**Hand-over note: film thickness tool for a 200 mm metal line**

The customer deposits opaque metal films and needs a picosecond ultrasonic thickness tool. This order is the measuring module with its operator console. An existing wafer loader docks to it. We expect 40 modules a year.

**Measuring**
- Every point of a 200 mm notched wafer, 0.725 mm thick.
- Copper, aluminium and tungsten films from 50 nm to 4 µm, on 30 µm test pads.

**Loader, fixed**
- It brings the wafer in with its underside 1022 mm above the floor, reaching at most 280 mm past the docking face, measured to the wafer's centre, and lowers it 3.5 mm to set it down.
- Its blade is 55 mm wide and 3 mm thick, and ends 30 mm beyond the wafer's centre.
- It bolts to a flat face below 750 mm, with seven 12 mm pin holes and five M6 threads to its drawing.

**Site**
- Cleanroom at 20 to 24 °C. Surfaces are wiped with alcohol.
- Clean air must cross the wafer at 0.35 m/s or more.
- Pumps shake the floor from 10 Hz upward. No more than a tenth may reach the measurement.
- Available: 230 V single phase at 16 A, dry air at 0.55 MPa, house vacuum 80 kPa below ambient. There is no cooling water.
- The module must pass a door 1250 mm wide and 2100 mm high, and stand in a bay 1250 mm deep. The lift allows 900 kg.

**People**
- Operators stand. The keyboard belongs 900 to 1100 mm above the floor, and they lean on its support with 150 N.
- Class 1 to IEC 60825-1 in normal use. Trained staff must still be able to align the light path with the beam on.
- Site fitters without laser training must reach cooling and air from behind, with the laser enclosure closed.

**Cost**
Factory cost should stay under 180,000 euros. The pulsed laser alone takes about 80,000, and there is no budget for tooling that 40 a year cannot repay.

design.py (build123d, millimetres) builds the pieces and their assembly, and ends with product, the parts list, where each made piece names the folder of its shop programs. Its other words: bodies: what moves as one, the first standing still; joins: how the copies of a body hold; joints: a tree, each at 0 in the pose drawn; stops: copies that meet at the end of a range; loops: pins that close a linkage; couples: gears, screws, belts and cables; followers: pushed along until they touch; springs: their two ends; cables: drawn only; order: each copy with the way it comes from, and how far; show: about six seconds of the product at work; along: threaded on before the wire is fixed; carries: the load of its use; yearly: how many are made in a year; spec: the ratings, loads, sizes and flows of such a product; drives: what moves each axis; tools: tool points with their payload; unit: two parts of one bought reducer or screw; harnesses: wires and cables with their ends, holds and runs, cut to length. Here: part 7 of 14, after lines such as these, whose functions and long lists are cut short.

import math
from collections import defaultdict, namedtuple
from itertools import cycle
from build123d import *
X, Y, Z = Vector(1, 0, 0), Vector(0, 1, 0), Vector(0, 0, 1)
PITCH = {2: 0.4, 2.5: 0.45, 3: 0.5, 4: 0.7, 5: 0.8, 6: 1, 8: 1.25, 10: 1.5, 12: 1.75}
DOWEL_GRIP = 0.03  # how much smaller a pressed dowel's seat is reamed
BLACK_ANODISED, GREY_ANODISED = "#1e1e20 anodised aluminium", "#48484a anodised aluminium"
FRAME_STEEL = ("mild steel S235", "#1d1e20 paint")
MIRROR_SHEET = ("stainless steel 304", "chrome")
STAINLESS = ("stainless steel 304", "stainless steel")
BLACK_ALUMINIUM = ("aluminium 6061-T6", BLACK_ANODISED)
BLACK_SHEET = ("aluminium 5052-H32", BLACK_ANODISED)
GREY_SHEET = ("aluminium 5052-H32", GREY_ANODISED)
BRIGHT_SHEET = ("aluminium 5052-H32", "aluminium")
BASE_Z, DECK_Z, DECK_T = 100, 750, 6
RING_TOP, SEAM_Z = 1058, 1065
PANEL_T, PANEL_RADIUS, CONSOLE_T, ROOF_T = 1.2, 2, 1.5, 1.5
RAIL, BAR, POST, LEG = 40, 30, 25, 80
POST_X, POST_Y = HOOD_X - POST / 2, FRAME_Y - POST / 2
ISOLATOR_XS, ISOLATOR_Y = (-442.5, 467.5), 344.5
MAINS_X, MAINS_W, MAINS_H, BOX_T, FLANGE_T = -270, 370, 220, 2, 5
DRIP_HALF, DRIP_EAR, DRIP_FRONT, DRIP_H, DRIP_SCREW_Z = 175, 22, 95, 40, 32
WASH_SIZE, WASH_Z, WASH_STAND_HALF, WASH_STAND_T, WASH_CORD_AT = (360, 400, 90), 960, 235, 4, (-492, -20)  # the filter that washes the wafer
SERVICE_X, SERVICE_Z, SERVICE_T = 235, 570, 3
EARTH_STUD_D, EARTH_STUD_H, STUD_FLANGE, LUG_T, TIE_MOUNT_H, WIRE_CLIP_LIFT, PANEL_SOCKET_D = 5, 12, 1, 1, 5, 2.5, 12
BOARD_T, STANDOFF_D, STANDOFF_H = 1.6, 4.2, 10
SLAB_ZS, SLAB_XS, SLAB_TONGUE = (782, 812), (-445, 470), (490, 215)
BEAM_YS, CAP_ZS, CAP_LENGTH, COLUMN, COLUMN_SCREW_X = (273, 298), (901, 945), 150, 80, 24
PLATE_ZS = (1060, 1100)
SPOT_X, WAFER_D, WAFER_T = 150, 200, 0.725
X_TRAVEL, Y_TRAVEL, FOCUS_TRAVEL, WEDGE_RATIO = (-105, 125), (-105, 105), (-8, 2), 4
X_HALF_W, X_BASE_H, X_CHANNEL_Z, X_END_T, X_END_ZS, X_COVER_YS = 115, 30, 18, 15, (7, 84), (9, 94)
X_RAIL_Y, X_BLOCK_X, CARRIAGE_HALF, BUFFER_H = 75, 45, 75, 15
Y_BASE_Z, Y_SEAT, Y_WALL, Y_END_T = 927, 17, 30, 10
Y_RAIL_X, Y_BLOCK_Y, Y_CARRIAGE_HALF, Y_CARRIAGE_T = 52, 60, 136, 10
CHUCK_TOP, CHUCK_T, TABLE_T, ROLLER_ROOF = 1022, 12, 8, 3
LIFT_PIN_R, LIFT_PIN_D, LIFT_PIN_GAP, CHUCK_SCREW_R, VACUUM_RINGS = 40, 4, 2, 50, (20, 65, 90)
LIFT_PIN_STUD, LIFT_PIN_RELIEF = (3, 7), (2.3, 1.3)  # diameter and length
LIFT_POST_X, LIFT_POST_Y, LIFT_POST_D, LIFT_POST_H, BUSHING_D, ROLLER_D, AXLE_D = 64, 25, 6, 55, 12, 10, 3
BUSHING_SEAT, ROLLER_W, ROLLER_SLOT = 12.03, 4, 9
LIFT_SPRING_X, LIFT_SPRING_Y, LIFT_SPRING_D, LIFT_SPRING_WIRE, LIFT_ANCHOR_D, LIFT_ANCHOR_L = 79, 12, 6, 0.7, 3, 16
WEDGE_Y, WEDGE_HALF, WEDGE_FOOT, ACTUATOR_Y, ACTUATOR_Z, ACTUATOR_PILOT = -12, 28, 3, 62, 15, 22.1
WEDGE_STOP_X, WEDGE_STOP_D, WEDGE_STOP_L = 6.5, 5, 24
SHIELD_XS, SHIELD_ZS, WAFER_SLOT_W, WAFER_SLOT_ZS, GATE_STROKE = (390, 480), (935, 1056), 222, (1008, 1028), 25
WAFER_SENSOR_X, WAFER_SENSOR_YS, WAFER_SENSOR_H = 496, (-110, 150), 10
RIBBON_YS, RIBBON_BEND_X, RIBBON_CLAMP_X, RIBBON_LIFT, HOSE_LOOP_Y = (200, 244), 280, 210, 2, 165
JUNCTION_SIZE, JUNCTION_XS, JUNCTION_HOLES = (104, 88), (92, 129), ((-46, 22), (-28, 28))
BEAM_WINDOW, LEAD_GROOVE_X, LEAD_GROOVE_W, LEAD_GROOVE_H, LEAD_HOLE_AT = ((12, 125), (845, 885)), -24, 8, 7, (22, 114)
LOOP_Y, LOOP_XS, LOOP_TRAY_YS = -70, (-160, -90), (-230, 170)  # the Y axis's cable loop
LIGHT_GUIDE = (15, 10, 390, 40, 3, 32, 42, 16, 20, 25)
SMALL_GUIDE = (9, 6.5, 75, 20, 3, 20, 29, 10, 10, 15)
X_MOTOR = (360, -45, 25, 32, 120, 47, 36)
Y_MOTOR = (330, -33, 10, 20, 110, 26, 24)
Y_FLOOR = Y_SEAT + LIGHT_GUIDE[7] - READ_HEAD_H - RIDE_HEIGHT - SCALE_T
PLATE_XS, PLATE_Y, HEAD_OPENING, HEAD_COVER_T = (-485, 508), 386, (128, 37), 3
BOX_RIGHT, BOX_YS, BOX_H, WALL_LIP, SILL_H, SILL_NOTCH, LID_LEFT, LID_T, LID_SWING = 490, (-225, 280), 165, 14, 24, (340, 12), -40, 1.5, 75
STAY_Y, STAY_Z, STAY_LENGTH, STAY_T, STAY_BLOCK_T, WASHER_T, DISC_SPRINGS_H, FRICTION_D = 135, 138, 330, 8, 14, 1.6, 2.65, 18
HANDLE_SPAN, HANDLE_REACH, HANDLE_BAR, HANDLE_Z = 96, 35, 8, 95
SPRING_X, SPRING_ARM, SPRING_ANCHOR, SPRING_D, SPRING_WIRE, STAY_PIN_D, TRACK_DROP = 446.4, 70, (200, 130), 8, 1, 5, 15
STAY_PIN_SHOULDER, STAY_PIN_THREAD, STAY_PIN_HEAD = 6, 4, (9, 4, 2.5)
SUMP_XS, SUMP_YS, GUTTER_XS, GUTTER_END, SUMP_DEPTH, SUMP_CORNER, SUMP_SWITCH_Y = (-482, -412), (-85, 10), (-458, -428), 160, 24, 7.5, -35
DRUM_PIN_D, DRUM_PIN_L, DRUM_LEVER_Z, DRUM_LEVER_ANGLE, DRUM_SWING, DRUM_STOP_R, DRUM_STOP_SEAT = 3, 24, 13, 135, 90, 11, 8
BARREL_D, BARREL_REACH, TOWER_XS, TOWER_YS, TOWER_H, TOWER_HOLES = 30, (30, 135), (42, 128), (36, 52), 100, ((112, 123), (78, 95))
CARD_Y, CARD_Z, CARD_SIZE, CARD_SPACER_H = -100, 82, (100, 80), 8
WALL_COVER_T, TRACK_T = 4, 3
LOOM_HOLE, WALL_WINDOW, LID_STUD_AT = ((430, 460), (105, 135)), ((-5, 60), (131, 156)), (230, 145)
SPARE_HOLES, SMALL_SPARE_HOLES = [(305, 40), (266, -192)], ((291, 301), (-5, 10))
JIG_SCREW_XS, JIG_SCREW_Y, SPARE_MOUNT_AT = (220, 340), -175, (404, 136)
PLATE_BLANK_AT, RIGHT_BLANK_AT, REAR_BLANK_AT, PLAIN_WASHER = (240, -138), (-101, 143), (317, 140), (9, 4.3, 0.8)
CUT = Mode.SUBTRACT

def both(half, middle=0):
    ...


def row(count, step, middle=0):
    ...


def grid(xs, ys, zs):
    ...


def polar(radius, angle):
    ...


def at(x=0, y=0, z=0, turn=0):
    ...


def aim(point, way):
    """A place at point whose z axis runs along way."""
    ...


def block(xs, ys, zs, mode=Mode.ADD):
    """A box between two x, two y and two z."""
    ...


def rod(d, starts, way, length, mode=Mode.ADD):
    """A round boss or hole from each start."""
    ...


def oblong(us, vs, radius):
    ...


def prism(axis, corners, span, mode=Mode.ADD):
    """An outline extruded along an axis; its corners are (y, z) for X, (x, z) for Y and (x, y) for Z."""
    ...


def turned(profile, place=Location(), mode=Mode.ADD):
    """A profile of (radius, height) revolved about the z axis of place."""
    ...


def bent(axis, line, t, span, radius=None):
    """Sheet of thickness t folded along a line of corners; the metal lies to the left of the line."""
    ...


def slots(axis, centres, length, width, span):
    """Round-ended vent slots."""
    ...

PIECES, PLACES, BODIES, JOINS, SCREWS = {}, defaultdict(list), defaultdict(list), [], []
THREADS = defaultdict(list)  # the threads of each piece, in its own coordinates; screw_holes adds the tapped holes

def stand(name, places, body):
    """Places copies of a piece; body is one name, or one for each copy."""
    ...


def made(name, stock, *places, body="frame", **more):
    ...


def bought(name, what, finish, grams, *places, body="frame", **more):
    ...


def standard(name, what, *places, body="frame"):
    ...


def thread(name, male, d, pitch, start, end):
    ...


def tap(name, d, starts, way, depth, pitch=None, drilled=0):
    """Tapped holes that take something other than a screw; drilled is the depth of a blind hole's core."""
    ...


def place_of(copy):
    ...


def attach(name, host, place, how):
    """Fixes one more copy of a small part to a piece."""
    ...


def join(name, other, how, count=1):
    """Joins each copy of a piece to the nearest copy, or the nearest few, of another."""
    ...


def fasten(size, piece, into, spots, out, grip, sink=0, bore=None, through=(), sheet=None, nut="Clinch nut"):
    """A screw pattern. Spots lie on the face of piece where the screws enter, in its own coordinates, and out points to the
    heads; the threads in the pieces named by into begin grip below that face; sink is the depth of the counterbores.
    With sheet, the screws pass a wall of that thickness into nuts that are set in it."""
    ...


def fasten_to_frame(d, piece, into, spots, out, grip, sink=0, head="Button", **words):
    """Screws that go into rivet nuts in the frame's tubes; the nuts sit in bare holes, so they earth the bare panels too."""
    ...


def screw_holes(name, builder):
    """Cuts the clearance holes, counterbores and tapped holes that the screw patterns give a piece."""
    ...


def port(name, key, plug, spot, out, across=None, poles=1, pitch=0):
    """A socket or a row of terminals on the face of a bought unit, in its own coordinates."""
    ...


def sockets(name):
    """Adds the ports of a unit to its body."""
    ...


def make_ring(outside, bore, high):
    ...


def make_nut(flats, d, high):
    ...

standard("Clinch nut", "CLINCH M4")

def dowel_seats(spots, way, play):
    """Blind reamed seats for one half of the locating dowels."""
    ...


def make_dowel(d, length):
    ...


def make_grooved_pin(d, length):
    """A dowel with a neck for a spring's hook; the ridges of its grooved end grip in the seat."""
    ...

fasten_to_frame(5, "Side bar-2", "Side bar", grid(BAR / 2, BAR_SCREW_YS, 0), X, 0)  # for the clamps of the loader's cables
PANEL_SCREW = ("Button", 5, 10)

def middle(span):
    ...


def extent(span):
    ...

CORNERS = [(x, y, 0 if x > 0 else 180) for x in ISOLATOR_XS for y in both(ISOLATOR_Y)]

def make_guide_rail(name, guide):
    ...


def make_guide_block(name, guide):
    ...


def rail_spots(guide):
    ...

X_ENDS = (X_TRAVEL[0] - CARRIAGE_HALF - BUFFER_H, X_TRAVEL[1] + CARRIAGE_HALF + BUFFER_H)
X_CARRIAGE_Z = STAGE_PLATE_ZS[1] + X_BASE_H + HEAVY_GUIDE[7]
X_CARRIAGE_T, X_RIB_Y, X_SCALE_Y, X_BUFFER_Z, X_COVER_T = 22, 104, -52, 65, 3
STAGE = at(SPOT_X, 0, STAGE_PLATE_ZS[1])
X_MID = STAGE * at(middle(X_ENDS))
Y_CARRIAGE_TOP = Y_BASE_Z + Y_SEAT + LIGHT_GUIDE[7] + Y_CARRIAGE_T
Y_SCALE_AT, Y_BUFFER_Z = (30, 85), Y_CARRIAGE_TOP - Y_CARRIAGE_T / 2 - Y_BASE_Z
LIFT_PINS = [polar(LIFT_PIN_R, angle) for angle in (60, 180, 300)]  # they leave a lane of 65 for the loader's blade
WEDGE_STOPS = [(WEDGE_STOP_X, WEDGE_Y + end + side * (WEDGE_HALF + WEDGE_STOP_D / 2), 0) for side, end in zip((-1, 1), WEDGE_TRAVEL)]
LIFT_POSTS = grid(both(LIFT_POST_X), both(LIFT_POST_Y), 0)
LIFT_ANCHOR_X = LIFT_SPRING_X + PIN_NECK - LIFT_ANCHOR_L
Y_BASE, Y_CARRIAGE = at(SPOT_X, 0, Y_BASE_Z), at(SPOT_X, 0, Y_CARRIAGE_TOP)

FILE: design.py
made("Y carriage", BLACK_ALUMINIUM, Y_CARRIAGE, body="y carriage", threads=THREADS["Y carriage"])
bought("Scale", "self-adhesive encoder scale 20 um with limit marks, 260 long", "gold", 6, X_MID * at(0, X_SCALE_Y, X_BASE_H), Y_BASE * at(*Y_SCALE_AT, Y_FLOOR, 90), body=["frame", "x carriage"], material="steel")
bought("Read head", "optical encoder read head, interpolating to 0.1 um, RS-422 and limit outputs, 5 V", "#303133 paint", 20, at(SPOT_X, X_SCALE_Y, X_CARRIAGE_Z, 180), Y_CARRIAGE * at(*Y_SCALE_AT, -Y_CARRIAGE_T, 90), body=["x carriage", "y carriage"])

bought("Buffer", "urethane buffer 10 x 15 with M4 stud", "black plastic", 3, *[p * aim((0, 0, X_BUFFER_Z), -X) for p in PLACES["X end plate"]])
stand("Buffer", [p * aim((0, 0, Y_BUFFER_Z), -Y) for p in PLACES["Y end plate"]], "x carriage")
port("X motor coil", "lead", "lead", (LEAD_GROOVE_X, X_MOTOR[5], 24), Y)
port("Y motor coil", "lead", "lead", (-Y_MOTOR[4] / 2, Y_MOTOR[5] - 7, 15), -X)
port("Read head", "lead", "lead", (17, 0, -9), X)
thread("Buffer", True, 4, PITCH[4], (0, 0, 0), (0, 0, -6))
join("Scale-1", "X base", "glue")
join("Scale-2", "Y base", "glue")
fasten(("Cap", 3, 20), "X carriage", "Read head", grid(both(12), X_SCALE_Y, X_CARRIAGE_T), Z, X_CARRIAGE_T, sink=7)
fasten(("Cap", 4, 20), "Y base", "X carriage", grid(both(64.5), row(3, X_RIB_Y), Y_SEAT), Z, Y_SEAT, sink=5)
fasten(("Cap", 4, 16), "Y end plate", "Y base", grid(both(Y_RAIL_X), Y_END_T, Y_SEAT / 2), Y, Y_END_T, sink=4.5)
fasten(("Cap", 3, 20), "Y magnet track", "Y base", grid(row(4, 90), Y_MOTOR[1] + 5.5, Y_MOTOR[3]), Z, Y_MOTOR[3], sink=6)
fasten(("Cap", 3, 10), "Y carriage", "Light block", [(x + u, y + v, 0) for x, y, _ in grid(both(Y_RAIL_X), both(Y_BLOCK_Y), 0) for u, v, _ in grid(both(LIGHT_GUIDE[9] / 2), both(LIGHT_GUIDE[8] / 2), 0)], Z, Y_CARRIAGE_T, sink=4)
fasten(("Cap", 3, 12), "Y carriage", "Y motor coil", grid(Y_MOTOR[5] - 7, row(3, 45), 0), Z, Y_CARRIAGE_T, sink=4)
fasten(("Cap", 3, 12), "Y carriage", "Read head", grid(Y_SCALE_AT[0], both(12, Y_SCALE_AT[1]), 0), Z, Y_CARRIAGE_T, sink=3)


# ======================================================================== Wedge lift and chuck

WEDGE_ANGLE = math.atan(1 / WEDGE_RATIO)
TABLE_TOP = CHUCK_TOP - CHUCK_T
ROLLER_Z = Y_CARRIAGE_TOP + SMALL_GUIDE[7] + WEDGE_FOOT + (WEDGE_HALF - WEDGE_Y) / WEDGE_RATIO + ROLLER_D / 2 / math.cos(WEDGE_ANGLE)


def make_wedge_rail():
    return make_guide_rail("Wedge rail", SMALL_GUIDE)


def make_wedge_block():
    return make_guide_block("Wedge block", SMALL_GUIDE)


def make_wedge():
    with BuildPart() as wedge:
        block(both(11), both(WEDGE_HALF), (0, WEDGE_FOOT))
        prism("X", [(-WEDGE_HALF, WEDGE_FOOT), (WEDGE_HALF, WEDGE_FOOT), (WEDGE_HALF, WEDGE_FOOT + 2 * WEDGE_HALF / WEDGE_RATIO)], both(3.5))
        tap("Wedge", 3, (0, WEDGE_HALF, ACTUATOR_Z - SMALL_GUIDE[7]), -Y, 7, drilled=8)  # for the actuator's screw
        screw_holes("Wedge", wedge)
    return wedge.part


def make_wedge_stop():
    """The wedge's foot meets it and stalls the motor while the block still lies 3 inside the rail's end."""
    return make_dowel(WEDGE_STOP_D, WEDGE_STOP_L)


def make_actuator_bracket():
    with BuildPart() as bracket:
        prism("Y", [(-28, 0), (28, 0), (28, 6), (16, 6, 3.5), (16, 2 * ACTUATOR_Z), (-16, 2 * ACTUATOR_Z), (-16, 6, 3.5), (-28, 6)], (-8, 0))
        rod(ACTUATOR_PILOT, (0, 0, ACTUATOR_Z), -Y, 8, CUT)  # NEMA 11 pilot
        screw_holes("Actuator bracket", bracket)
    return bracket.part


def make_focus_motor():
    with BuildPart() as motor:
        prism("Y", oblong(both(14), both(14), 2), (0, 45))
        rod(22, (0, 0, 0), -Y, 2)
        rod(5.1, (0, -2, 0), Y, 47, CUT)
        sockets("Focus motor")
        screw_holes("Focus motor", motor)
    return motor.part


def make_focus_rod():
    with BuildPart() as screw:
        rod(5, (0, 0, 0), Y, 84)
        rod(3, (0, 0, 0), -Y, 6)
    return screw.part


def make_ball_bushing():
    return make_ring(BUSHING_D, LIFT_POST_D + 0.04, 19)  # the bore is its cage's; the balls run on the post


def make_lift_post():
    return make_dowel(LIFT_POST_D, LIFT_POST_H)


def make_lift_table():
    axle = ROLLER_Z - TABLE_TOP
    with BuildPart() as table:
        prism("Z", oblong(both(LIFT_POST_X + 9), both(52), 8), (-TABLE_T, 0))
        block(both(12), both(6), (-15, 0))
        prism("Z", oblong(both(ROLLER_SLOT / 2), (-12, 52 + 5), 3), (-15, -ROLLER_ROOF), CUT)  # room for roller and wedge
        rod(AXLE_D - DOWEL_GRIP, (-12, 0, axle), X, 24, CUT)
        rod(LIFT_POST_D - DOWEL_GRIP, LIFT_POSTS, -Z, TABLE_T, CUT)
        rod(LIFT_PIN_D + 2, [(x, y, 0) for x, y in LIFT_PINS], -Z, TABLE_T, CUT)
        rod(LIFT_ANCHOR_D, (LIFT_ANCHOR_X - 1, LIFT_SPRING_Y, -TABLE_T / 2), X, LIFT_ANCHOR_L, CUT)
        screw_holes("Lift table", table)
    return table.part


def make_small_dowel():
    """The focus roller's axle, and the lever and the two stops of the shutter drum."""
    return make_dowel(DRUM_PIN_D, DRUM_PIN_L)


def make_roller_inner_ring():
    return make_ring(5.2, AXLE_D, ROLLER_W)


def make_roller_outer_ring():
    return make_ring(ROLLER_D, 5.3, ROLLER_W)


def make_roller_spacer():
    return make_ring(4.5, AXLE_D + 0.1, (ROLLER_SLOT - ROLLER_W) / 2 - 0.1)


def make_lift_anchor():
    return make_grooved_pin(LIFT_ANCHOR_D, LIFT_ANCHOR_L)


def make_lift_spring():
    """It pulls the table onto the wedge with 4 to 8 N, aslant and off centre, so that each post bears on one side of its bushing."""
    return make_ring(LIFT_SPRING_D, LIFT_SPRING_D - 2 * LIFT_SPRING_WIRE, (LIFT_SPRING_ENDS[1] - LIFT_SPRING_ENDS[0]).length)


def make_lift_pin():
    high, (d, length), (neck, groove) = CHUCK_TOP - LIFT_PIN_GAP - Y_CARRIAGE_TOP, LIFT_PIN_STUD, LIFT_PIN_RELIEF
    with BuildPart() as pin:
        turned([(0, -length), (d / 2, -length), (d / 2, -groove), (neck / 2, -groove), (neck / 2, 0), (LIFT_PIN_D / 2, 0), (LIFT_PIN_D / 2, high - 0.5), (LIFT_PIN_D / 2 - 0.5, high), (0, high)])
    return pin.part


def make_chuck():
    groove, deep, port = 2, 0.5, -VACUUM_RINGS[-1]
    with BuildPart() as chuck:
        rod(WAFER_D, (0, 0, 0), -Z, CHUCK_T)  # wafer chuck 200
        with BuildSketch():
            for radius in VACUUM_RINGS[::-1]:
                Circle(radius + groove / 2)
                Circle(radius - groove / 2, mode=CUT)
            with PolarLocations(middle(VACUUM_RINGS[::2]), 2, 90):
                Rectangle(extent(VACUUM_RINGS[::2]), groove)
        extrude(amount=-deep, mode=CUT)
        rod(1.5, (port, 0, 0), -Z, CHUCK_T, CUT)
        tap("Chuck", 5, (port, 0, -CHUCK_T), Z, 6, drilled=8)  # for the vacuum fitting
        rod(LIFT_PIN_D + 1, [(x, y, 0) for x, y in LIFT_PINS], -Z, CHUCK_T, CUT)
        screw_holes("Chuck", chuck)
    return chuck.part


def make_chuck_fitting():
    with BuildPart() as fitting:
        turned([(0, -4), (2.5, -4), (2.5, 0), (5.5, 0), (5.5, 12), (0, 12)])
        sockets("Chuck fitting")
        rod(2, (0, 0, -4), Z, 11, CUT)
        rod(2.5, (0, 0, 6), Y, 12, CUT)
    return fitting.part


def make_wafer():
    with BuildPart() as wafer:
        rod(WAFER_D, (0, 0, 0), Z, WAFER_T)
        prism("Z", [(WAFER_D / 2 - 1, 0), (WAFER_D / 2 + 1, -2), (WAFER_D / 2 + 1, 2)], (0, WAFER_T), CUT)
    return wafer.part


WEDGE_GUIDE_UNIT, FOCUS_UNIT = "miniature profile rail guide size 9, 75 long", "stepper linear actuator NEMA 11, screw Tr 5 x 2, 60 N, with home switch, 48 V 1 A"
TABLE, CHUCK = at(SPOT_X, 0, TABLE_TOP), at(SPOT_X, 0, CHUCK_TOP)
bought("Wedge rail", WEDGE_GUIDE_UNIT, "steel", 28, Y_CARRIAGE * at(turn=90), body="y carriage")
bought("Wedge block", WEDGE_GUIDE_UNIT, "steel", 16, Y_CARRIAGE * at(y=WEDGE_Y, turn=90), body="wedge")
made("Wedge", ("stainless steel 440C", "stainless steel"), Y_CARRIAGE * at(0, WEDGE_Y, SMALL_GUIDE[7]), body="wedge")
standard("Wedge stop", f"ISO2338 {WEDGE_STOP_D}x{WEDGE_STOP_L}", *[Y_CARRIAGE * at(x, y, -Y_CARRIAGE_T) for x, y, _ in WEDGE_STOPS], body="y carriage")
made("Actuator bracket", BLACK_ALUMINIUM, Y_CARRIAGE * at(y=ACTUATOR_Y), body="y carriage")
bought("Focus motor", FOCUS_UNIT, "#303133 paint", 180, Y_CARRIAGE * at(0, ACTUATOR_Y, ACTUATOR_Z), body="y carriage")
bought("Focus rod", FOCUS_UNIT, "stainless steel", 13, Y_CARRIAGE * at(0, WEDGE_Y + WEDGE_HALF, ACTUATOR_Z), body="wedge")
bought("Ball bushing", "linear ball bushing 6 x 12 x 19", "steel", 8, *[Y_CARRIAGE * at(x, y, -Y_CARRIAGE_T) for x, y, _ in LIFT_POSTS], body="y carriage")
made("Lift pin", ("PEEK", "#b8a888 plastic"), *[Y_CARRIAGE * at(x, y) for x, y in LIFT_PINS], body="y carriage", threads=THREADS["Lift pin"])
made("Lift table", BLACK_ALUMINIUM, TABLE, body="chuck")
bought("Lift post", f"linear shaft {LIFT_POST_D} g6 x {LIFT_POST_H}, 440C, hardened to 60 HRC and ground", "stainless steel", 12, *[TABLE * at(x, y, -LIFT_POST_H) for x, y, _ in LIFT_POSTS], body="chuck")
LIFT_HOOKS = (Vector(SPOT_X + LIFT_SPRING_X, -LIFT_SPRING_Y, Y_CARRIAGE_TOP - Y_CARRIAGE_T / 2), Vector(SPOT_X + LIFT_SPRING_X, LIFT_SPRING_Y, TABLE_TOP - TABLE_T / 2))
LIFT_SPRING_WAY = (LIFT_HOOKS[1] - LIFT_HOOKS[0]).normalized()
LIFT_SPRING_ENDS = (LIFT_HOOKS[0] + LIFT_SPRING_WAY * LIFT_ANCHOR_D / 2, LIFT_HOOKS[1] - LIFT_SPRING_WAY * LIFT_ANCHOR_D / 2)
bought("Lift anchor", "spring anchor pin with neck, DIN 1469 3 x 16", "steel", 0.8, *[aim((SPOT_X + LIFT_ANCHOR_X, hook.Y, hook.Z), X) for hook in LIFT_HOOKS], body=["y carriage", "chuck"])
made("Lift spring", STAINLESS, aim(LIFT_SPRING_ENDS[0], LIFT_SPRING_WAY), body="y carriage")
bought("Roller spacer", "steel spacer 3.1 x 4.5 x 2.4", "stainless steel", 0.2, *[aim((SPOT_X + side * ROLLER_W / 2, 0, ROLLER_Z), X * side) for side in (-1, 1)], body="chuck")
standard("Small dowel", f"ISO2338 {DRUM_PIN_D}x{DRUM_PIN_L}", aim((SPOT_X - 12, 0, ROLLER_Z), X), body="chuck")
standard("Roller inner ring", "BEARING 623", aim((SPOT_X - 2, 0, ROLLER_Z), X), body="chuck")
standard("Roller outer ring", "BEARING 623", aim((SPOT_X - 2, 0, ROLLER_Z), X), body="roller")
made("Chuck", ("aluminium 6061-T6", "#4a4c48 anodised aluminium"), CHUCK, body="chuck")
bought("Chuck fitting", "push-in elbow M5 for 4 x 2.5 tube", "stainless steel", 6, CHUCK * at(-VACUUM_RINGS[-1], 0, -CHUCK_T) * Rot(180, 0, 0), body="chuck")
bought("Wafer", "silicon wafer 200 mm", "#8890a8 chrome", 53, CHUCK, body="wafer", material="silicon", prop=True)
port("Chuck fitting", "vacuum", "fitting", (0, 2, 6), Y)
port("Focus motor", "lead", "lead", (-14, 38, -5), -X)
thread("Focus rod", True, 3, PITCH[3], (0, 0, 0), (0, -6, 0))
thread("Chuck fitting", True, 5, PITCH[5], (0, 0, 0), (0, 0, -4))
thread("Lift pin", True, 3, PITCH[3], (0, 0, 0), (0, 0, -LIFT_PIN_STUD[1]))
join("Ball bushing", "Y carriage", "glue")  # retaining compound, cured with the posts in place
join("Focus rod", "Wedge", "glue")  # thread locker: the wedge keeps the screw from turning
join("Wedge stop", "Y carriage", "press")
join("Lift post", "Lift table", "press")
join("Lift anchor-1", "Y carriage", "press")
join("Lift anchor-2", "Lift table", "press")
join("Small dowel-1", "Lift table", "press")
join("Roller inner ring", "Small dowel-1", "press")  # an m6 pin is up to 0.016 over the bearing's bore; both are drawn nominal
fasten(("Cap", 3, 10), "Wedge rail", "Y carriage", rail_spots(SMALL_GUIDE), Z, SMALL_GUIDE[1], sink=3.5)
fasten(("Button", 3, 6), "Wedge", "Wedge block", grid(both(SMALL_GUIDE[9] / 2), both(SMALL_GUIDE[8] / 2), WEDGE_FOOT), Z, WEDGE_FOOT)
fasten(("Cap", 2.5, 8), "Actuator bracket", "Focus motor", grid(both(11.5), -8, both(11.5, ACTUATOR_Z)), -Y, 8, sink=3)
fasten(("Cap", 3, 12), "Actuator bracket", "Y carriage", grid(both(23), -4, 6), Z, 6)
fasten(("Cap", 3, 12), "Chuck", "Lift table", [(*polar(CHUCK_SCREW_R, angle), 0) for angle in (0, 120, 240)], Z, CHUCK_T, sink=6)


# ======================================================================== Boards and cable loops of the stage

ENCODER_NETS, MOTOR_NETS, FOCUS_NETS = "5V GND A+ A- B+ B- LIMIT+ LIMIT-", "U V W PE", "F_A+ F_A- F_B+ F_B- F_HOME F_GND"
RIBBON_ENCODER_NETS = "5V 5V GND A+ A- GND B+ B- GND LIMIT+ LIMIT- GND"  # a ground core lies on each side of each pair


def prefixed(prefix, nets):
    return " ".join(net if net == "PE" else f"{prefix}_{net}" for net in nets.split())


# The stage board's sockets: their places, and their nets from pin 1 on. The carriage board hangs over it as its mirror image.
STAGE_SOCKETS = {
    "J1": ((36, -22), "X_U X_U X_U X_V X_V X_V X_W X_W X_W PE PE Y_U Y_U Y_V Y_V Y_W Y_W PE F_A+ F_A+ F_A- F_A- F_B+ F_B+ F_B- F_B-"),  # all motor phases
    "J2": ((36, 22), f"{prefixed('X', RIBBON_ENCODER_NETS)} {prefixed('Y', RIBBON_ENCODER_NETS)} F_HOME F_GND"),  # signals only
    "J3": ((-3, -34), prefixed("X", MOTOR_NETS)),
    "J4": ((-29, -34), prefixed("Y", MOTOR_NETS)),
    "J5": ((-3, -12), prefixed("X", ENCODER_NETS)),
    "J6": ((-29, 12), prefixed("Y", ENCODER_NETS)),
    "J7": ((-29, -12), FOCUS_NETS),
}
CARRIAGE_SOCKETS = {ref: ((x, -y), nets) for ref, ((x, y), nets) in STAGE_SOCKETS.items()}
INTERFACE_X, INTERFACE_ZS, INTERFACE_W, INTERFACE_FACE = 170, (47, 64), 43, 18
PLUG_X, PLUG_Z, PLUG_REACH, PLUG_LEAN = 204, 44, 22, 22
PLUG_SEAT = Rot(-PLUG_LEAN, 0, 0) * at(y=-PLUG_REACH)
D_SHELL, D_FLANGE, D_SCREWS, D_PITCH = (25.2, 8.4, 6), (39.2, 12.5), 33.3, (2.74, 2.84)  # D-sub 15, IEC 60807-3
D_PINS = [(INTERFACE_FACE, y, z) for count, z in zip((7, 8), both(D_PITCH[1] / 2)) for y in row(count, D_PITCH[0], INTERFACE_W / 2)]


def make_junction_board(name):
    with BuildPart() as board:
        prism("Z", oblong(*[both(size / 2) for size in JUNCTION_SIZE], 2), (0, BOARD_T))
        screw_holes(name, board)
    return board.part


def make_stage_board():
    return make_junction_board("Stage board")


def make_carriage_board():
    return make_junction_board("Carriage board")


def d_shell(inset):
    """The outline of a D-sub shell, about its middle."""
    half, high = D_SHELL[0] / 2 - inset, D_SHELL[1] / 2 - inset
    narrow, radius = half - 2 * high * math.tan(math.radians(10)), 2.5 - inset
    return [(INTERFACE_W / 2 + y, z, radius) for y, z in ((-narrow, -high), (narrow, -high), (half, high), (-half, high))]


def make_encoder_interface():
    """A die-cast hood that lies on the connector plate with its y = 0. Its nose carries the test plug: flange, shell, two jack posts and fifteen pins."""
    face, mid, jack_post = INTERFACE_FACE, INTERFACE_W / 2, make_nut(4.75, 2.5, 5)
    with BuildPart() as interface:
        prism("Y", [(-20, -8), (8, -8), (face - 3, -5.5), (face - 3, 5.5), (8, 8), (-20, 8)], (0, INTERFACE_W))
        block((face - 3, face - 1), both(14, mid), both(5))
        prism("X", oblong(both(D_FLANGE[0] / 2, mid), both(D_FLANGE[1] / 2), 1.5), (face - 1, face))
        prism("X", d_shell(-0.5), (face, face + D_SHELL[2]))
        prism("X", d_shell(0), (face, face + D_SHELL[2]), CUT)
        with Locations(*[aim(p, X) for p in grid(face, both(D_SCREWS / 2, mid), 0)]):
            add(jack_post)
        rod(1, D_PINS, X, D_SHELL[2] - 0.5)
        sockets("Encoder interface")
        screw_holes("Encoder interface", interface)
    return interface.part


def make_interface_insulator():
    with BuildPart() as insulator:
        prism("X", d_shell(0), (INTERFACE_FACE, INTERFACE_FACE + 1))
        rod(1, D_PINS, X, 1, CUT)
    return insulator.part


def make_connector_plate():
    with BuildPart() as plate:
        prism("Y", [(-25, 8, 2), (30, 8, 2), (30, 58, 3), (42, 58, 2), (42, 80, 2), (-25, 80, 2)], (0, SERVICE_T))
        rod(7, (middle(X_ENDS) + 180 - INTERFACE_X, 0, 18), Y, SERVICE_T, CUT)  # clears a screw of the side cover
        screw_holes("Connector plate", plate)
    return plate.part


def make_loop_tray():
    with BuildPart() as sheet:
        bent("Y", [(LOOP_XS[0] + CARRIAGE_HALF - 12, 0), (0, 0), (0, 16)], CONSOLE_T, LOOP_TRAY_YS)
        screw_holes("Loop tray", sheet)
    return sheet.part


def make_loop_tab():
    with BuildPart() as tab:
        prism("Z", oblong((-10, 26), both(15), 2), (0, BOX_T))
        screw_holes("Loop tab", tab)
    return tab.part


def make_plug_bracket():
    """The origin lies on the side cover, at the root of the arm in which the plug leans."""
    with BuildPart() as bracket:
        bent("X", [(0, 11 - PLUG_Z), (0, 0), polar(PLUG_REACH + 9.5, 180 - PLUG_LEAN)], CONSOLE_T, both(9))
        with Locations(PLUG_SEAT):
            Box(9.8, 14, 4 * CONSOLE_T, mode=CUT)
            Box(6, PLUG_REACH, 4 * CONSOLE_T, align=(Align.CENTER, Align.MAX, Align.CENTER), mode=CUT)  # lets the cable in
        screw_holes("Plug bracket", bracket)
    return bracket.part


def make_aligner_plug():
    with BuildPart() as plug:
        prism("Z", oblong(both(4.8), both(6.9), 0.5), (0, 11))
        prism("Z", oblong(both(5.8), both(7.9), 0.5), (11, 24))  # Mini-Fit 2 x 3
        for side in (1, -1):  # snap barbs
            prism("Y", [(side * 4.8, 4), (side * 5.4, 11 - CONSOLE_T), (side * 4.8, 11 - CONSOLE_T)], both(2))
        prism("Y", [(5.8, 18), (7.2, 18), (5.8, 22)], both(1.7))
        block(both(6.6), both(9), (11, 12.5))
        for y in both(5.2):  # grip ribs
            block(both(6.4), both(0.6, y), (12.5, 24))
        for x, y, _ in grid(row(2, 4.2), row(3, 4.2), 0):
            block(both(1.85, x), both(1.85, y), (14, 24), CUT)
    return plug.part


JUNCTIONS = [at(JUNCTION_XS[0], middle(RIBBON_YS), SLAB_ZS[1] + CARD_SPACER_H), at(JUNCTION_XS[1], middle(RIBBON_YS), Y_BASE_Z - CARD_SPACER_H) * Rot(180, 0, 0)]
CONNECTOR_PLATE = STAGE * at(INTERFACE_X, X_HALF_W + CONSOLE_T)
made("Stage board", ("FR4", "green plastic"), JUNCTIONS[0])
made("Carriage board", ("FR4", "green plastic"), JUNCTIONS[1], body="x carriage")
bought("Board spacer", "nylon spacer 3.4 x 6 x 8", "white plastic", 0.2, *[p * at(*hole) for p in JUNCTIONS for hole in grid(*JUNCTION_HOLES, -CARD_SPACER_H)], body=["frame"] * 4 + ["x carriage"] * 4)
made("Connector plate", BRIGHT_SHEET, CONNECTOR_PLATE)
INTERFACE_UNIT = "RS-422 repeater for an encoder, with test socket, 5 V"
bought("Encoder interface", INTERFACE_UNIT, "nickel", 45, *[CONNECTOR_PLATE * at(0, SERVICE_T, z) for z in INTERFACE_ZS])
bought("Interface insulator", INTERFACE_UNIT, "#5a3626 plastic", 0.3, *PLACES["Encoder interface"])
made("Loop tray", BLACK_SHEET, Y_BASE * at(-CARRIAGE_HALF), body="x carriage")
made("Loop tab", BLACK_SHEET, Y_CARRIAGE * at(LOOP_XS[1], LOOP_Y), body="y carriage")
made("Plug bracket", STAINLESS, STAGE * at(PLUG_X, -X_HALF_W - CONSOLE_T, PLUG_Z))
bought("Aligner plug", "snap-in plug housing Mini-Fit 2x3, nylon", "#e6e0d4 plastic", 3, place_of("Plug bracket-1") * PLUG_SEAT * at(z=-11))  # for the wafer loader's aligner
join("Aligner plug", "Plug bracket", "snap")
fasten(("Button", 4, 8), "Plug bracket", "X base", [(0, -CONSOLE_T, 18 - PLUG_Z)], -Y, 2 * CONSOLE_T, through=["X side cover"])
port("Encoder interface", "drive", "D-sub 9", (-20, 17, 0), -X, Y)
port("Encoder interface", "head", "lead", (-20, 38, 0), -X)
for junction, seat in (("Stage board", "Slab"), ("Carriage board", "Y base")):
    fasten(("Button", 3, 16), junction, seat, grid(*JUNCTION_HOLES, BOARD_T), Z, BOARD_T + CARD_SPACER_H)
fasten(("Cap", 4, 10), "Connector plate", "X base", grid((-15, 2), SERVICE_T, 18), Y, SERVICE_T + CONSOLE_T, through=["X side cover"])
fasten(("Cap", 3, 20), "Encoder interface", "Connector plate", grid(both(10, -3), INTERFACE_W, 0), Y, INTERFACE_W, sink=26)
fasten(("Button", 3, 6), "Loop tray", "Y base", grid(-CONSOLE_T, row(3, 170, middle(LOOP_TRAY_YS)), 10), -X, CONSOLE_T)
fasten(("Button", 3, 6), "Loop tab", "Y carriage", grid(20, both(6), BOX_T), Z, BOX_T)


# ======================================================================== Shield and wafer gate

GATE_X, GATE_BODY_H, GATE_PLATE_T = 463, 36, 6


def make_shield():
    """The origin is the middle of its lower front edge."""
    depth, high, half, corner = extent(SHIELD_XS), extent(SHIELD_ZS), BEAM_YS[0], PANEL_T + PANEL_RADIUS
    with BuildPart() as shield:
        bent("Y", [(-depth, 0), (0, 0), (0, high)], PANEL_T, both(half - corner), PANEL_RADIUS)
        bent("Z", [(-65, -half), (0, -half), (0, half), (-65, half)], PANEL_T, (corner, high), PANEL_RADIUS)
        for side in (1, -1):  # ears for the side beams
            prism("Y", [(-65, corner), (-65, -20, 3), (-8, -20, 3), (-8, corner)], (side * half, side * (half - PANEL_T)))
        prism("X", oblong(both(WAFER_SLOT_W / 2), [z - SHIELD_ZS[0] for z in WAFER_SLOT_ZS], 4), (-PANEL_T, 0), CUT)
        screw_holes("Shield", shield)
    return shield.part


def make_gate_cylinder():
    with BuildPart() as cylinder:
        block(both(10), both(28), (0, GATE_BODY_H))
        rod(6.1, grid(0, row(3, 20), GATE_BODY_H), -Z, GATE_BODY_H - 2, CUT)
        sockets("Gate cylinder")
        screw_holes("Gate cylinder", cylinder)
    return cylinder.part


def make_gate_piston():
    with BuildPart() as piston:
        block(both(9), both(27), (0, GATE_PLATE_T))
        rod(6, grid(0, row(3, 20), 0), -Z, GATE_BODY_H - 2)
        screw_holes("Gate piston", piston)
    return piston.part


def make_gate_blade():
    front = SHIELD_XS[1] - PANEL_T - 1 - GATE_X
    with BuildPart() as blade:
        bent("Y", [(-8, 0), (front, 0), (front, 29)], CONSOLE_T, both(WAFER_SLOT_W / 2 + 9))
        screw_holes("Gate blade", blade)
    return blade.part


def make_wafer_sensor():
    """It hangs under the optics plate and tells the loader that a wafer lies in the gate. Its contact lets the gate rise only while it is fed and sees nothing."""
    with BuildPart() as sensor:
        prism("Z", oblong(both(12), WAFER_SENSOR_YS, 1), (-WAFER_SENSOR_H, 0))
        rod(8, grid(0, row(3, 80), -WAFER_SENSOR_H), Z, 1, CUT)
        sockets("Wafer sensor")
        screw_holes("Wafer sensor", sensor)
    return sensor.part


def make_filter_stand():
    """It stands on the deck and leans on the ring rail, so that the fan does not shake the floating base."""
    with BuildPart() as sheet:
        bent("Y", [(-24, 0), (WASH_STAND_T, 0), (WASH_STAND_T, RING_TOP - DECK_Z)], WASH_STAND_T, both(WASH_STAND_HALF))
        prism("X", oblong(both(WASH_SIZE[1] / 2 - 40), (50, RING_TOP - POST - DECK_Z), 10), (0, WASH_STAND_T), CUT)
        screw_holes("Filter stand", sheet)
    return sheet.part


def make_wafer_filter():
    """It draws the hood's clean air in at its back and blows it at 0.45 m/s along the underside of the optics plate, over the wafer and toward the gate."""
    length, width, height = WASH_SIZE
    with BuildPart() as unit:
        block((0, length), both(width / 2), (0, height))
        block((length - 5, length), both(width / 2 - 5), (5, height - 5), CUT)
        slots("X", [(y, z) for y in row(3, 100) for z in row(4, 15, 38)], 90, 8, (0, 5))
        sockets("Wafer filter")
        screw_holes("Wafer filter", unit)
    return unit.part


made("Filter stand", FRAME_STEEL, at(POST / 2 - POST_X, 0, DECK_Z))
bought("Wafer filter", "cross-flow fan filter unit 400 x 90, ULPA, 230 V 30 W", "aluminium", 3500, at(POST / 2 - POST_X + WASH_STAND_T, 0, WASH_Z))
port("Wafer filter", "mains", "C13", (WASH_CORD_AT[0] - place_of("Wafer filter-1").position.X, WASH_CORD_AT[1], 0), -Z, Y)
fasten(("Button", 5, 12), "Filter stand", "Wafer filter", grid(0, both(WASH_SIZE[1] / 2 - 20), [WASH_Z - DECK_Z + z for z in (12, 62)]), -X, WASH_STAND_T)
fasten(("Button", 4, 8), "Filter stand", "Deck", grid(-15, both(120), WASH_STAND_T), Z, WASH_STAND_T)
fasten_to_frame(5, "Filter stand", "Ring cross rail", grid(WASH_STAND_T, both(WASH_STAND_HALF - 13), RING_TOP - POST / 2 - DECK_Z), X, WASH_STAND_T)
GATE_UNIT, GATE = "guided air cylinder, 10 bore, 25 stroke, with reed switches", at(GATE_X, 0, SHIELD_ZS[0] + PANEL_T)
made("Shield", MIRROR_SHEET, at(SHIELD_XS[1], 0, SHIELD_ZS[0]))
bought("Gate cylinder", GATE_UNIT, "aluminium", 100, GATE)
bought("Gate piston", GATE_UNIT, "steel", 45, GATE * at(z=GATE_BODY_H + GATE_STROKE), body="gate")
made("Gate blade", BLACK_SHEET, GATE * at(z=GATE_BODY_H + GATE_STROKE + GATE_PLATE_T), body="gate")
bought("Wafer sensor", "reflective sensor bar, three beams, with a relay contact, 24 V 1 W", "black plastic", 45, at(WAFER_SENSOR_X, 0, PLATE_ZS[0]))
port("Wafer sensor", "loader", "IDC 14", (0, WAFER_SENSOR_YS[1], -WAFER_SENSOR_H / 2), Y, X)
port("Wafer sensor", "contact", "lead", (12, WAFER_SENSOR_YS[1] - 20, -WAFER_SENSOR_H / 2), X)
fasten(("Button", 3, 16), "Wafer sensor", "Optics plate", grid(0, both(100), -WAFER_SENSOR_H), -Z, WAFER_SENSOR_H)
for key, plug, x, z in (("up", "fitting", -4, 7), ("down", "fitting", -4, 28), ("reeds", "M8 4", 5, 17.5)):
    port("Gate cylinder", key, plug, (x, 28, z), Y)
for side in (1, -1):
    fasten(("Button", 4, 8), "Shield", "Side beam", grid((-56, -16), side * (BEAM_YS[0] - PANEL_T), -11), -Y * side, PANEL_T)
fasten(("Button", 4, 8), "Shield", "Gate cylinder", grid(GATE_X - SHIELD_XS[1], both(10), 0), -Z, PANEL_T)
fasten(("Button", 3, 6), "Gate blade", "Gate piston", grid(0, both(10), CONSOLE_T), Z, CONSOLE_T)


# ======================================================================== Optics plate and box

BENCH = at(z=PLATE_ZS[1])
WALL_SCREW = ("Cap", 4, 10)
CARD_HOLES = [both(size / 2 - 8) for size in CARD_SIZE]
TOWER_DOWELS = grid(both(18, middle(TOWER_XS)), middle(TOWER_YS), 0)


def make_optics_plate():
    """A sump of 0.24 litres lies under the laser's water fittings and hoses. Its float stops the pump when 0.06 have run out."""
    (left, right), (front, back), (near, far) = SUMP_XS, SUMP_YS, GUTTER_XS
    sump = [(left, front), (right, front), (right, SUMP_SWITCH_Y), (far, SUMP_SWITCH_Y), (far, GUTTER_END), (near, GUTTER_END), (near, back), (left, back)]
    with BuildPart() as plate:
        prism("Z", oblong(PLATE_XS, both(PLATE_Y), 3), (-extent(PLATE_ZS), 0))
        prism("Z", oblong(both(HEAD_OPENING[0], SPOT_X), both(HEAD_OPENING[1]), 12), (-extent(PLATE_ZS), 0), CUT)
        prism("Z", [(x, y, SUMP_CORNER) for x, y in sump], (-SUMP_DEPTH, 0), CUT)
        for xs in ((-250, -110), (300, 400)):  # ways for cables and hoses
            prism("Z", oblong(xs, (305, 360), 15), (-extent(PLATE_ZS), 0), CUT)
        tap("Optics plate", 12, grid((-290, 270), both(ISOLATOR_Y), 0), -Z, extent(PLATE_ZS))  # for eye bolts
        tap("Optics plate", 5, [(x, y, 0) for x, y in SPARE_HOLES], -Z, 10, drilled=12.5)
        tap("Optics plate", 3, grid(*SMALL_SPARE_HOLES, 0), -Z, 6, drilled=8)
        dowel_seats([(SPOT_X + side * x, side * y, 0) for side in (-1, 1) for x, y, _ in TOWER_DOWELS], -Z, -DOWEL_GRIP)
        screw_holes("Optics plate", plate)
    return plate.part


def make_head_cover():
    """Closes the plate's top in front of the head; the origin lies over the measuring spot."""
    with BuildPart() as cover:
        prism("Z", [(-38, -39), (-38, -52), (-50, -52), (-50, -200), (52, -200), (52, -131), (98, -131), (98, -166), (142, -166), (142, -113), (122, -113), (122, -86), (142, -86), (142, -60), (159, -60),
                    (159, -33), (140, -33), (140, -46), (108, -46), (108, -39)], (0, HEAD_COVER_T))
        screw_holes("Head cover", cover)
    return cover.part

def make_rear_wall():
    with BuildPart() as wall:
        bent("X", [(0, BOX_H - 3), (0, 0), (22, 0)], BOX_T, (PLATE_XS[0], BOX_RIGHT + BOX_T))
        prism("Y", oblong(*LOOM_HOLE, 8), (0, BOX_T), CUT)
        prism("Y", oblong((-470, -415), (12, 90), 10), (0, BOX_T), CUT)  # laser umbilical
        screw_holes("Rear wall", wall)
    return wall.part


def make_front_sill():
    with BuildPart() as sill:
        bent("X", [(-BOX_T, SILL_H), (-BOX_T, 0), (15, 0)], BOX_T, (PLATE_XS[0], BOX_RIGHT + BOX_T))
        block((BOX_RIGHT - 18, BOX_RIGHT + BOX_T), (-BOX_T, 15), (0, 5), CUT)  # clears the right wall's foot
        prism("Y", oblong((LID_LEFT + 10, SILL_NOTCH[0]), (SILL_NOTCH[1], 2 * SILL_H), 2), (-BOX_T, 0), CUT)
        screw_holes("Front sill", sill)
    return sill.part


def make_right_wall():
    with BuildPart() as wall:
        bent("Y", [(-16, 0), (BOX_T, 0), (BOX_T, BOX_H - BOX_T), (WALL_LIP, BOX_H - BOX_T)], BOX_T, (BOX_YS[0] + 0.5, BOX_YS[1] - 0.5))
        block((0, WALL_LIP), (-82, -40), (BOX_H - 20, BOX_H), CUT)
        prism("X", oblong(*WALL_WINDOW, 1), (0, BOX_T), CUT)
        rod(STANDOFF_D, [(0, CARD_Y + y, CARD_Z + z) for y, z, _ in grid(*CARD_HOLES, 0)], X, BOX_T, CUT)
        screw_holes("Right wall", wall)
    return wall.part


def make_loom_grommet():
    with BuildPart() as grommet:
        for half, ys in ((15, both(BOX_T / 2)), (16.5, (BOX_T / 2, 4)), (16.5, (-2.5, -BOX_T / 2))):
            prism("Y", oblong(both(half), both(half), half - 7), ys)
        rod(17, (0, -3, 0), Y, 8, CUT)
    return grommet.part


def make_wall_cover():
    with BuildPart() as cover:
        prism("X", oblong(both(54), both(16.5), 1), (0, WALL_COVER_T))
        screw_holes("Wall cover", cover)
    return cover.part


def make_left_wall():
    with BuildPart() as wall:
        prism("X", oblong(BOX_YS, (-30, BOX_H), 1), (-BOX_T, 0))
        screw_holes("Left wall", wall)
    return wall.part


def make_laser_cover():
    front, back = BOX_YS[0] - BOX_T - LID_T, BOX_YS[1] + BOX_T + LID_T
    with BuildPart() as cover:
        bent("X", [(back, -25), (back, LID_T), (front, LID_T), (front, 8 - BOX_H)], LID_T, (PLATE_XS[0] - BOX_T, LID_LEFT - 1))
        screw_holes("Laser cover", cover)
    return cover.part


HINGE_Y, HINGE_Z, HINGE_LENGTH, KNUCKLE, HINGE_SCREWS = BOX_YS[1] + BOX_T + 3, BOX_H - 1, 500, 12.5, (3, 220)
LID_X, LID_FRONT, LID_SWITCH_Y, COVER_SWITCH_Y = (LID_LEFT + BOX_RIGHT) / 2, BOX_YS[0] - BOX_T - 2 * LID_T, BOX_YS[0] + 25, -45


def make_optics_lid():
    front, back, right, corner = LID_FRONT, BOX_YS[1] + 1, BOX_RIGHT + WALL_LIP + 2 * LID_T, 2 * LID_T
    with BuildPart() as lid:
        bent("X", [(back, LID_T), (front, LID_T), (front, 5 - BOX_H)], LID_T, (LID_LEFT, right - corner))
        bent("Y", [(right, -25), (right, LID_T), (LID_LEFT, LID_T)], LID_T, (front + corner, back - 30))
        rod(EARTH_STUD_D, (*LID_STUD_AT, 0), Z, LID_T, CUT)
        screw_holes("Optics lid", lid)
    return lid.part


def make_lid_handle():
    half = (HANDLE_SPAN + HANDLE_BAR) / 2
    with BuildPart() as handle:
        bent("Z", [(-half, 0), (-half, -HANDLE_REACH), (half, -HANDLE_REACH), (half, 0)], HANDLE_BAR, both(6))
        screw_holes("Lid handle", handle)
    return handle.part


def knuckle_starts(odd):
    return grid([x - KNUCKLE / 2 for x in row(round(HINGE_LENGTH / KNUCKLE), KNUCKLE)[odd::2]], 0, 0)


def make_hinge_wall_leaf():
    with BuildPart() as leaf:
        block(both(HINGE_LENGTH / 2), (-3, -1), (-22, -3))
        rod(5, knuckle_starts(0), X, KNUCKLE - 0.2)
        for x, _, _ in knuckle_starts(0):
            block((x, x + KNUCKLE - 0.2), (-2.4, -1), (-3, 0))
        rod(2, (-HINGE_LENGTH / 2, 0, 0), X, HINGE_LENGTH)
        screw_holes("Hinge wall leaf", leaf)
    return leaf.part


def make_hinge_lid_leaf():
    with BuildPart() as leaf:
        block(both(HINGE_LENGTH / 2), (-24, -3), both(1))
        rod(5, knuckle_starts(1), X, KNUCKLE - 0.2)
        for x, _, _ in knuckle_starts(1):
            block((x, x + KNUCKLE - 0.2), (-3, 0), both(1))
        rod(2.1, (-HINGE_LENGTH / 2, 0, 0), X, HINGE_LENGTH, CUT)
        screw_holes("Hinge lid leaf", leaf)
    return leaf.part


def make_lid_switch():
    with BuildPart() as switch:
        block((-10, 0), both(15), (-40, -6))
        sockets("Lid switch")
        screw_holes("Lid switch", switch)
    return switch.part


HINGE, HINGE_UNIT = BENCH * at(LID_X, HINGE_Y, HINGE_Z), "piano hinge 500 x 44 x 2, stainless"
made("Optics plate", BLACK_ALUMINIUM, BENCH)
made("Head cover", GREY_SHEET, BENCH * at(SPOT_X))
made("Rear wall", BLACK_SHEET, BENCH * at(y=BOX_YS[1]))
made("Front sill", BLACK_SHEET, BENCH * at(y=BOX_YS[0]))
made("Right wall", BLACK_SHEET, BENCH * at(BOX_RIGHT))
made("Wall cover", ("aluminium 5052-H32", "#3a2a1c anodised aluminium"), BENCH * at(BOX_RIGHT + BOX_T, *map(middle, WALL_WINDOW)))
bought("Loom grommet", "split grommet 30 x 30, 17 bore", "black rubber", 5, BENCH * at(middle(LOOM_HOLE[0]), BOX_YS[1] + BOX_T / 2, middle(LOOM_HOLE[1])), material="rubber")
join("Loom grommet", "Rear wall", "snap")
made("Left wall", BLACK_SHEET, BENCH * at(PLATE_XS[0]))
SUMP_SWITCH_Z = -SUMP_DEPTH - BOX_T
stand("Leak switch", [BENCH * at(PLATE_XS[0], SUMP_SWITCH_Y, SUMP_SWITCH_Z, -90)], "frame")
made("Laser cover", BLACK_SHEET, BENCH * at(z=BOX_H))
made("Optics lid", BLACK_SHEET, BENCH * at(z=BOX_H), body="lid")
bought("Lid handle", "bow handle, 96 centres, M4", BLACK_ANODISED, 38, BENCH * at(LID_X, LID_FRONT, HANDLE_Z), body="lid")
bought("Hinge wall leaf", HINGE_UNIT, "stainless steel", 190, HINGE)
bought("Hinge lid leaf", HINGE_UNIT, "stainless steel", 190, HINGE, body="lid")
bought("Lid switch", "coded magnetic safety interlock switch, side mounting, 2 channels, 24 V 0.4 A", "black plastic", 12,
       BENCH * at(BOX_RIGHT, LID_SWITCH_Y, BOX_H), BENCH * at(PLATE_XS[0], COVER_SWITCH_Y, BOX_H, 180))
port("Lid switch", "contacts", "solder", (-5, 0, -40), -Z, Y, 4, 4)

for guard, switch in zip(("Optics lid-1", "Laser cover-1"), PLACES["Lid switch"]):
    attach("Switch magnet", guard, switch * at(-5) * Rot(180, 0, 0), "glue")
fasten(("Button", 4, 6), "Right wall", "Wall cover", grid(0, both(46, middle(WALL_WINDOW[0])), middle(WALL_WINDOW[1])), -X, BOX_T)
fasten(("Cap", 8, 160), "Optics plate", "Isolator cap", [(x + u, y, 0) for x, y, _ in CORNERS for u in both(COLUMN_SCREW_X)], Z, PLATE_ZS[1] - CAP_ZS[1], sink=9)
fasten(("Cap", 5, 16), "Optics plate", "Optics plate", grid(JIG_SCREW_XS, JIG_SCREW_Y, 0), Z, 5.5, sink=5.5)  # they blank the seats of the alignment jig
# Screws close the spare holes of the box, against dust and stray light.
fasten(PANEL_SCREW, "Optics plate", "Optics plate", [(*PLATE_BLANK_AT, 0)], Z, 0)
fasten(("Button", 4, 6), "Right wall", "Right wall", [(0, *RIGHT_BLANK_AT)], -X, 0, sheet=BOX_T)
fasten(("Button", 3, 5), "Rear wall", "Rear wall", [(REAR_BLANK_AT[0], 0, REAR_BLANK_AT[1])], -Y, 0)
fasten(("Cap", 5, 16), "Head cover", "Optics plate", [(x, y, HEAD_COVER_T) for x, y in ((16, -136), (-35, -185), (149, -46))], Z, HEAD_COVER_T)
fasten(WALL_SCREW, "Rear wall", "Optics plate", grid(row(5, 220), 14, BOX_T), Z, BOX_T)
fasten(WALL_SCREW, "Front sill", "Optics plate", grid(row(7, 145, 27), 9, BOX_T), Z, BOX_T)
fasten(WALL_SCREW, "Right wall", "Optics plate", grid(-9, (-170, 70, 268), BOX_T), Z, BOX_T)
fasten(WALL_SCREW, "Left wall", "Optics plate", grid(-BOX_T, row(3, 200, middle(BOX_YS)), -18), -X, BOX_T)
fasten(("Button", 4, 6), "Laser cover", "Front sill", grid((-420, -110), BOX_YS[0] - BOX_T - LID_T, 17 - BOX_H), -Y, LID_T, sheet=BOX_T)
fasten(("Button", 4, 6), "Laser cover", "Rear wall", grid((-420, -110), BOX_YS[1] + BOX_T + LID_T, -15), Y, LID_T, sheet=BOX_T)
fasten(("Button", 4, 6), "Hinge wall leaf", "Rear wall", grid(row(*HINGE_SCREWS), -1, -13), Y, 2, sheet=BOX_T)
fasten(("Button", 4, 6), "Hinge lid leaf", "Optics lid", grid(row(*HINGE_SCREWS), -16, -1), -Z, 2, sheet=LID_T)
fasten(("Button", 4, 8), "Optics lid", "Lid handle", grid(both(HANDLE_SPAN / 2, LID_X), LID_FRONT + LID_T, HANDLE_Z - BOX_H), Y, LID_T)
fasten(("Button", 3, 10), "Right wall", "Lid switch", grid(BOX_T, both(10, LID_SWITCH_Y), BOX_H - 33), X, BOX_T)
fasten(("Button", 3, 10), "Left wall", "Lid switch", grid(-BOX_T, both(10, COVER_SWITCH_Y), BOX_H - 33), -X, BOX_T)
fasten(("Button", 3, 10), "Left wall", "Leak switch", grid(-BOX_T, both(10, SUMP_SWITCH_Y), SUMP_SWITCH_Z + DRIP_SCREW_Z), -X, BOX_T)

# The stay's tip runs in a slot under the lid. The lid turns it back with 1.6 N m when open and 4.1 N m when nearly shut.
# Disc springs squeeze the friction washers at its pivot with 2650 N: at a friction of 0.2 the inner one holds 3.5 N m, and the outer side 1.8 at least.
STAY_X = BOX_RIGHT - STAY_BLOCK_T - WASHER_T - STAY_T
STAY_RISE = math.degrees(math.asin((BOX_H - TRACK_DROP - STAY_Z) / STAY_LENGTH))
STAY = BENCH * at(STAY_X, STAY_Y, STAY_Z) * Rot(-STAY_RISE, 0, 0)
STAY_TIP, SPRING_PIN = ((STAY * at(y=-reach)).position for reach in (STAY_LENGTH, SPRING_ARM))
PIVOT_FROM_OPEN_LID = (HINGE * Rot(LID_SWING, 0, 0) * HINGE.inverse() * STAY).position
TRACK_YS = (STAY_TIP.Y, PIVOT_FROM_OPEN_LID.Y - math.sqrt(STAY_LENGTH**2 - (STAY_TIP.Z - PIVOT_FROM_OPEN_LID.Z) ** 2))
SPRING_FROM, SPRING_TO = (BENCH * at(SPRING_X, *SPRING_ANCHOR)).position, Vector(SPRING_X, SPRING_PIN.Y, SPRING_PIN.Z)
SPRING_WAY = (SPRING_TO - SPRING_FROM).normalized()
SPRING_ENDS = (SPRING_FROM + SPRING_WAY * STAY_PIN_D / 2, SPRING_TO - SPRING_WAY * STAY_PIN_D / 2)


def make_stay_block():
    anchor = (0, SPRING_ANCHOR[0] - STAY_Y, SPRING_ANCHOR[1] - STAY_Z)
    with BuildPart() as stay_block:
        block((-STAY_BLOCK_T, 0), (-22, anchor[1] + 10), both(20))
        rod(STAY_PIN_D, anchor, -X, STAY_BLOCK_T, CUT)
        tap("Stay block", 4, (-STAY_BLOCK_T / 2, -22, 0), Y, 8, drilled=10)
        screw_holes("Stay block", stay_block)
    return stay_block.part


def make_stay_arm():
    with BuildPart() as arm:
        prism("X", oblong((-STAY_LENGTH - 9, 12), both(9), 4), (0, STAY_T))
        rod(6.2, (0, 0, 0), X, STAY_T, CUT)
        rod(STAY_PIN_D, (0, -SPRING_ARM, 0), X, STAY_T, CUT)
        tap("Stay arm", STAY_PIN_THREAD, (0, -STAY_LENGTH, 0), X, STAY_T)
    return arm.part


def make_stay_track():
    with BuildPart() as track:
        bent("Y", [(0, -TRACK_DROP - 10), (0, 0), (-20, 0)], TRACK_T, both(round(extent(TRACK_YS) / 2) + 10))
        slots("X", [(0, -TRACK_DROP)], extent(TRACK_YS) + STAY_PIN_D + 0.2, STAY_PIN_D + 0.2, (-TRACK_T, 0))
        screw_holes("Stay track", track)
    return track.part


def make_friction_washer():
    return make_ring(FRICTION_D, 6.4, WASHER_T)


make_pressure_washer = make_friction_washer
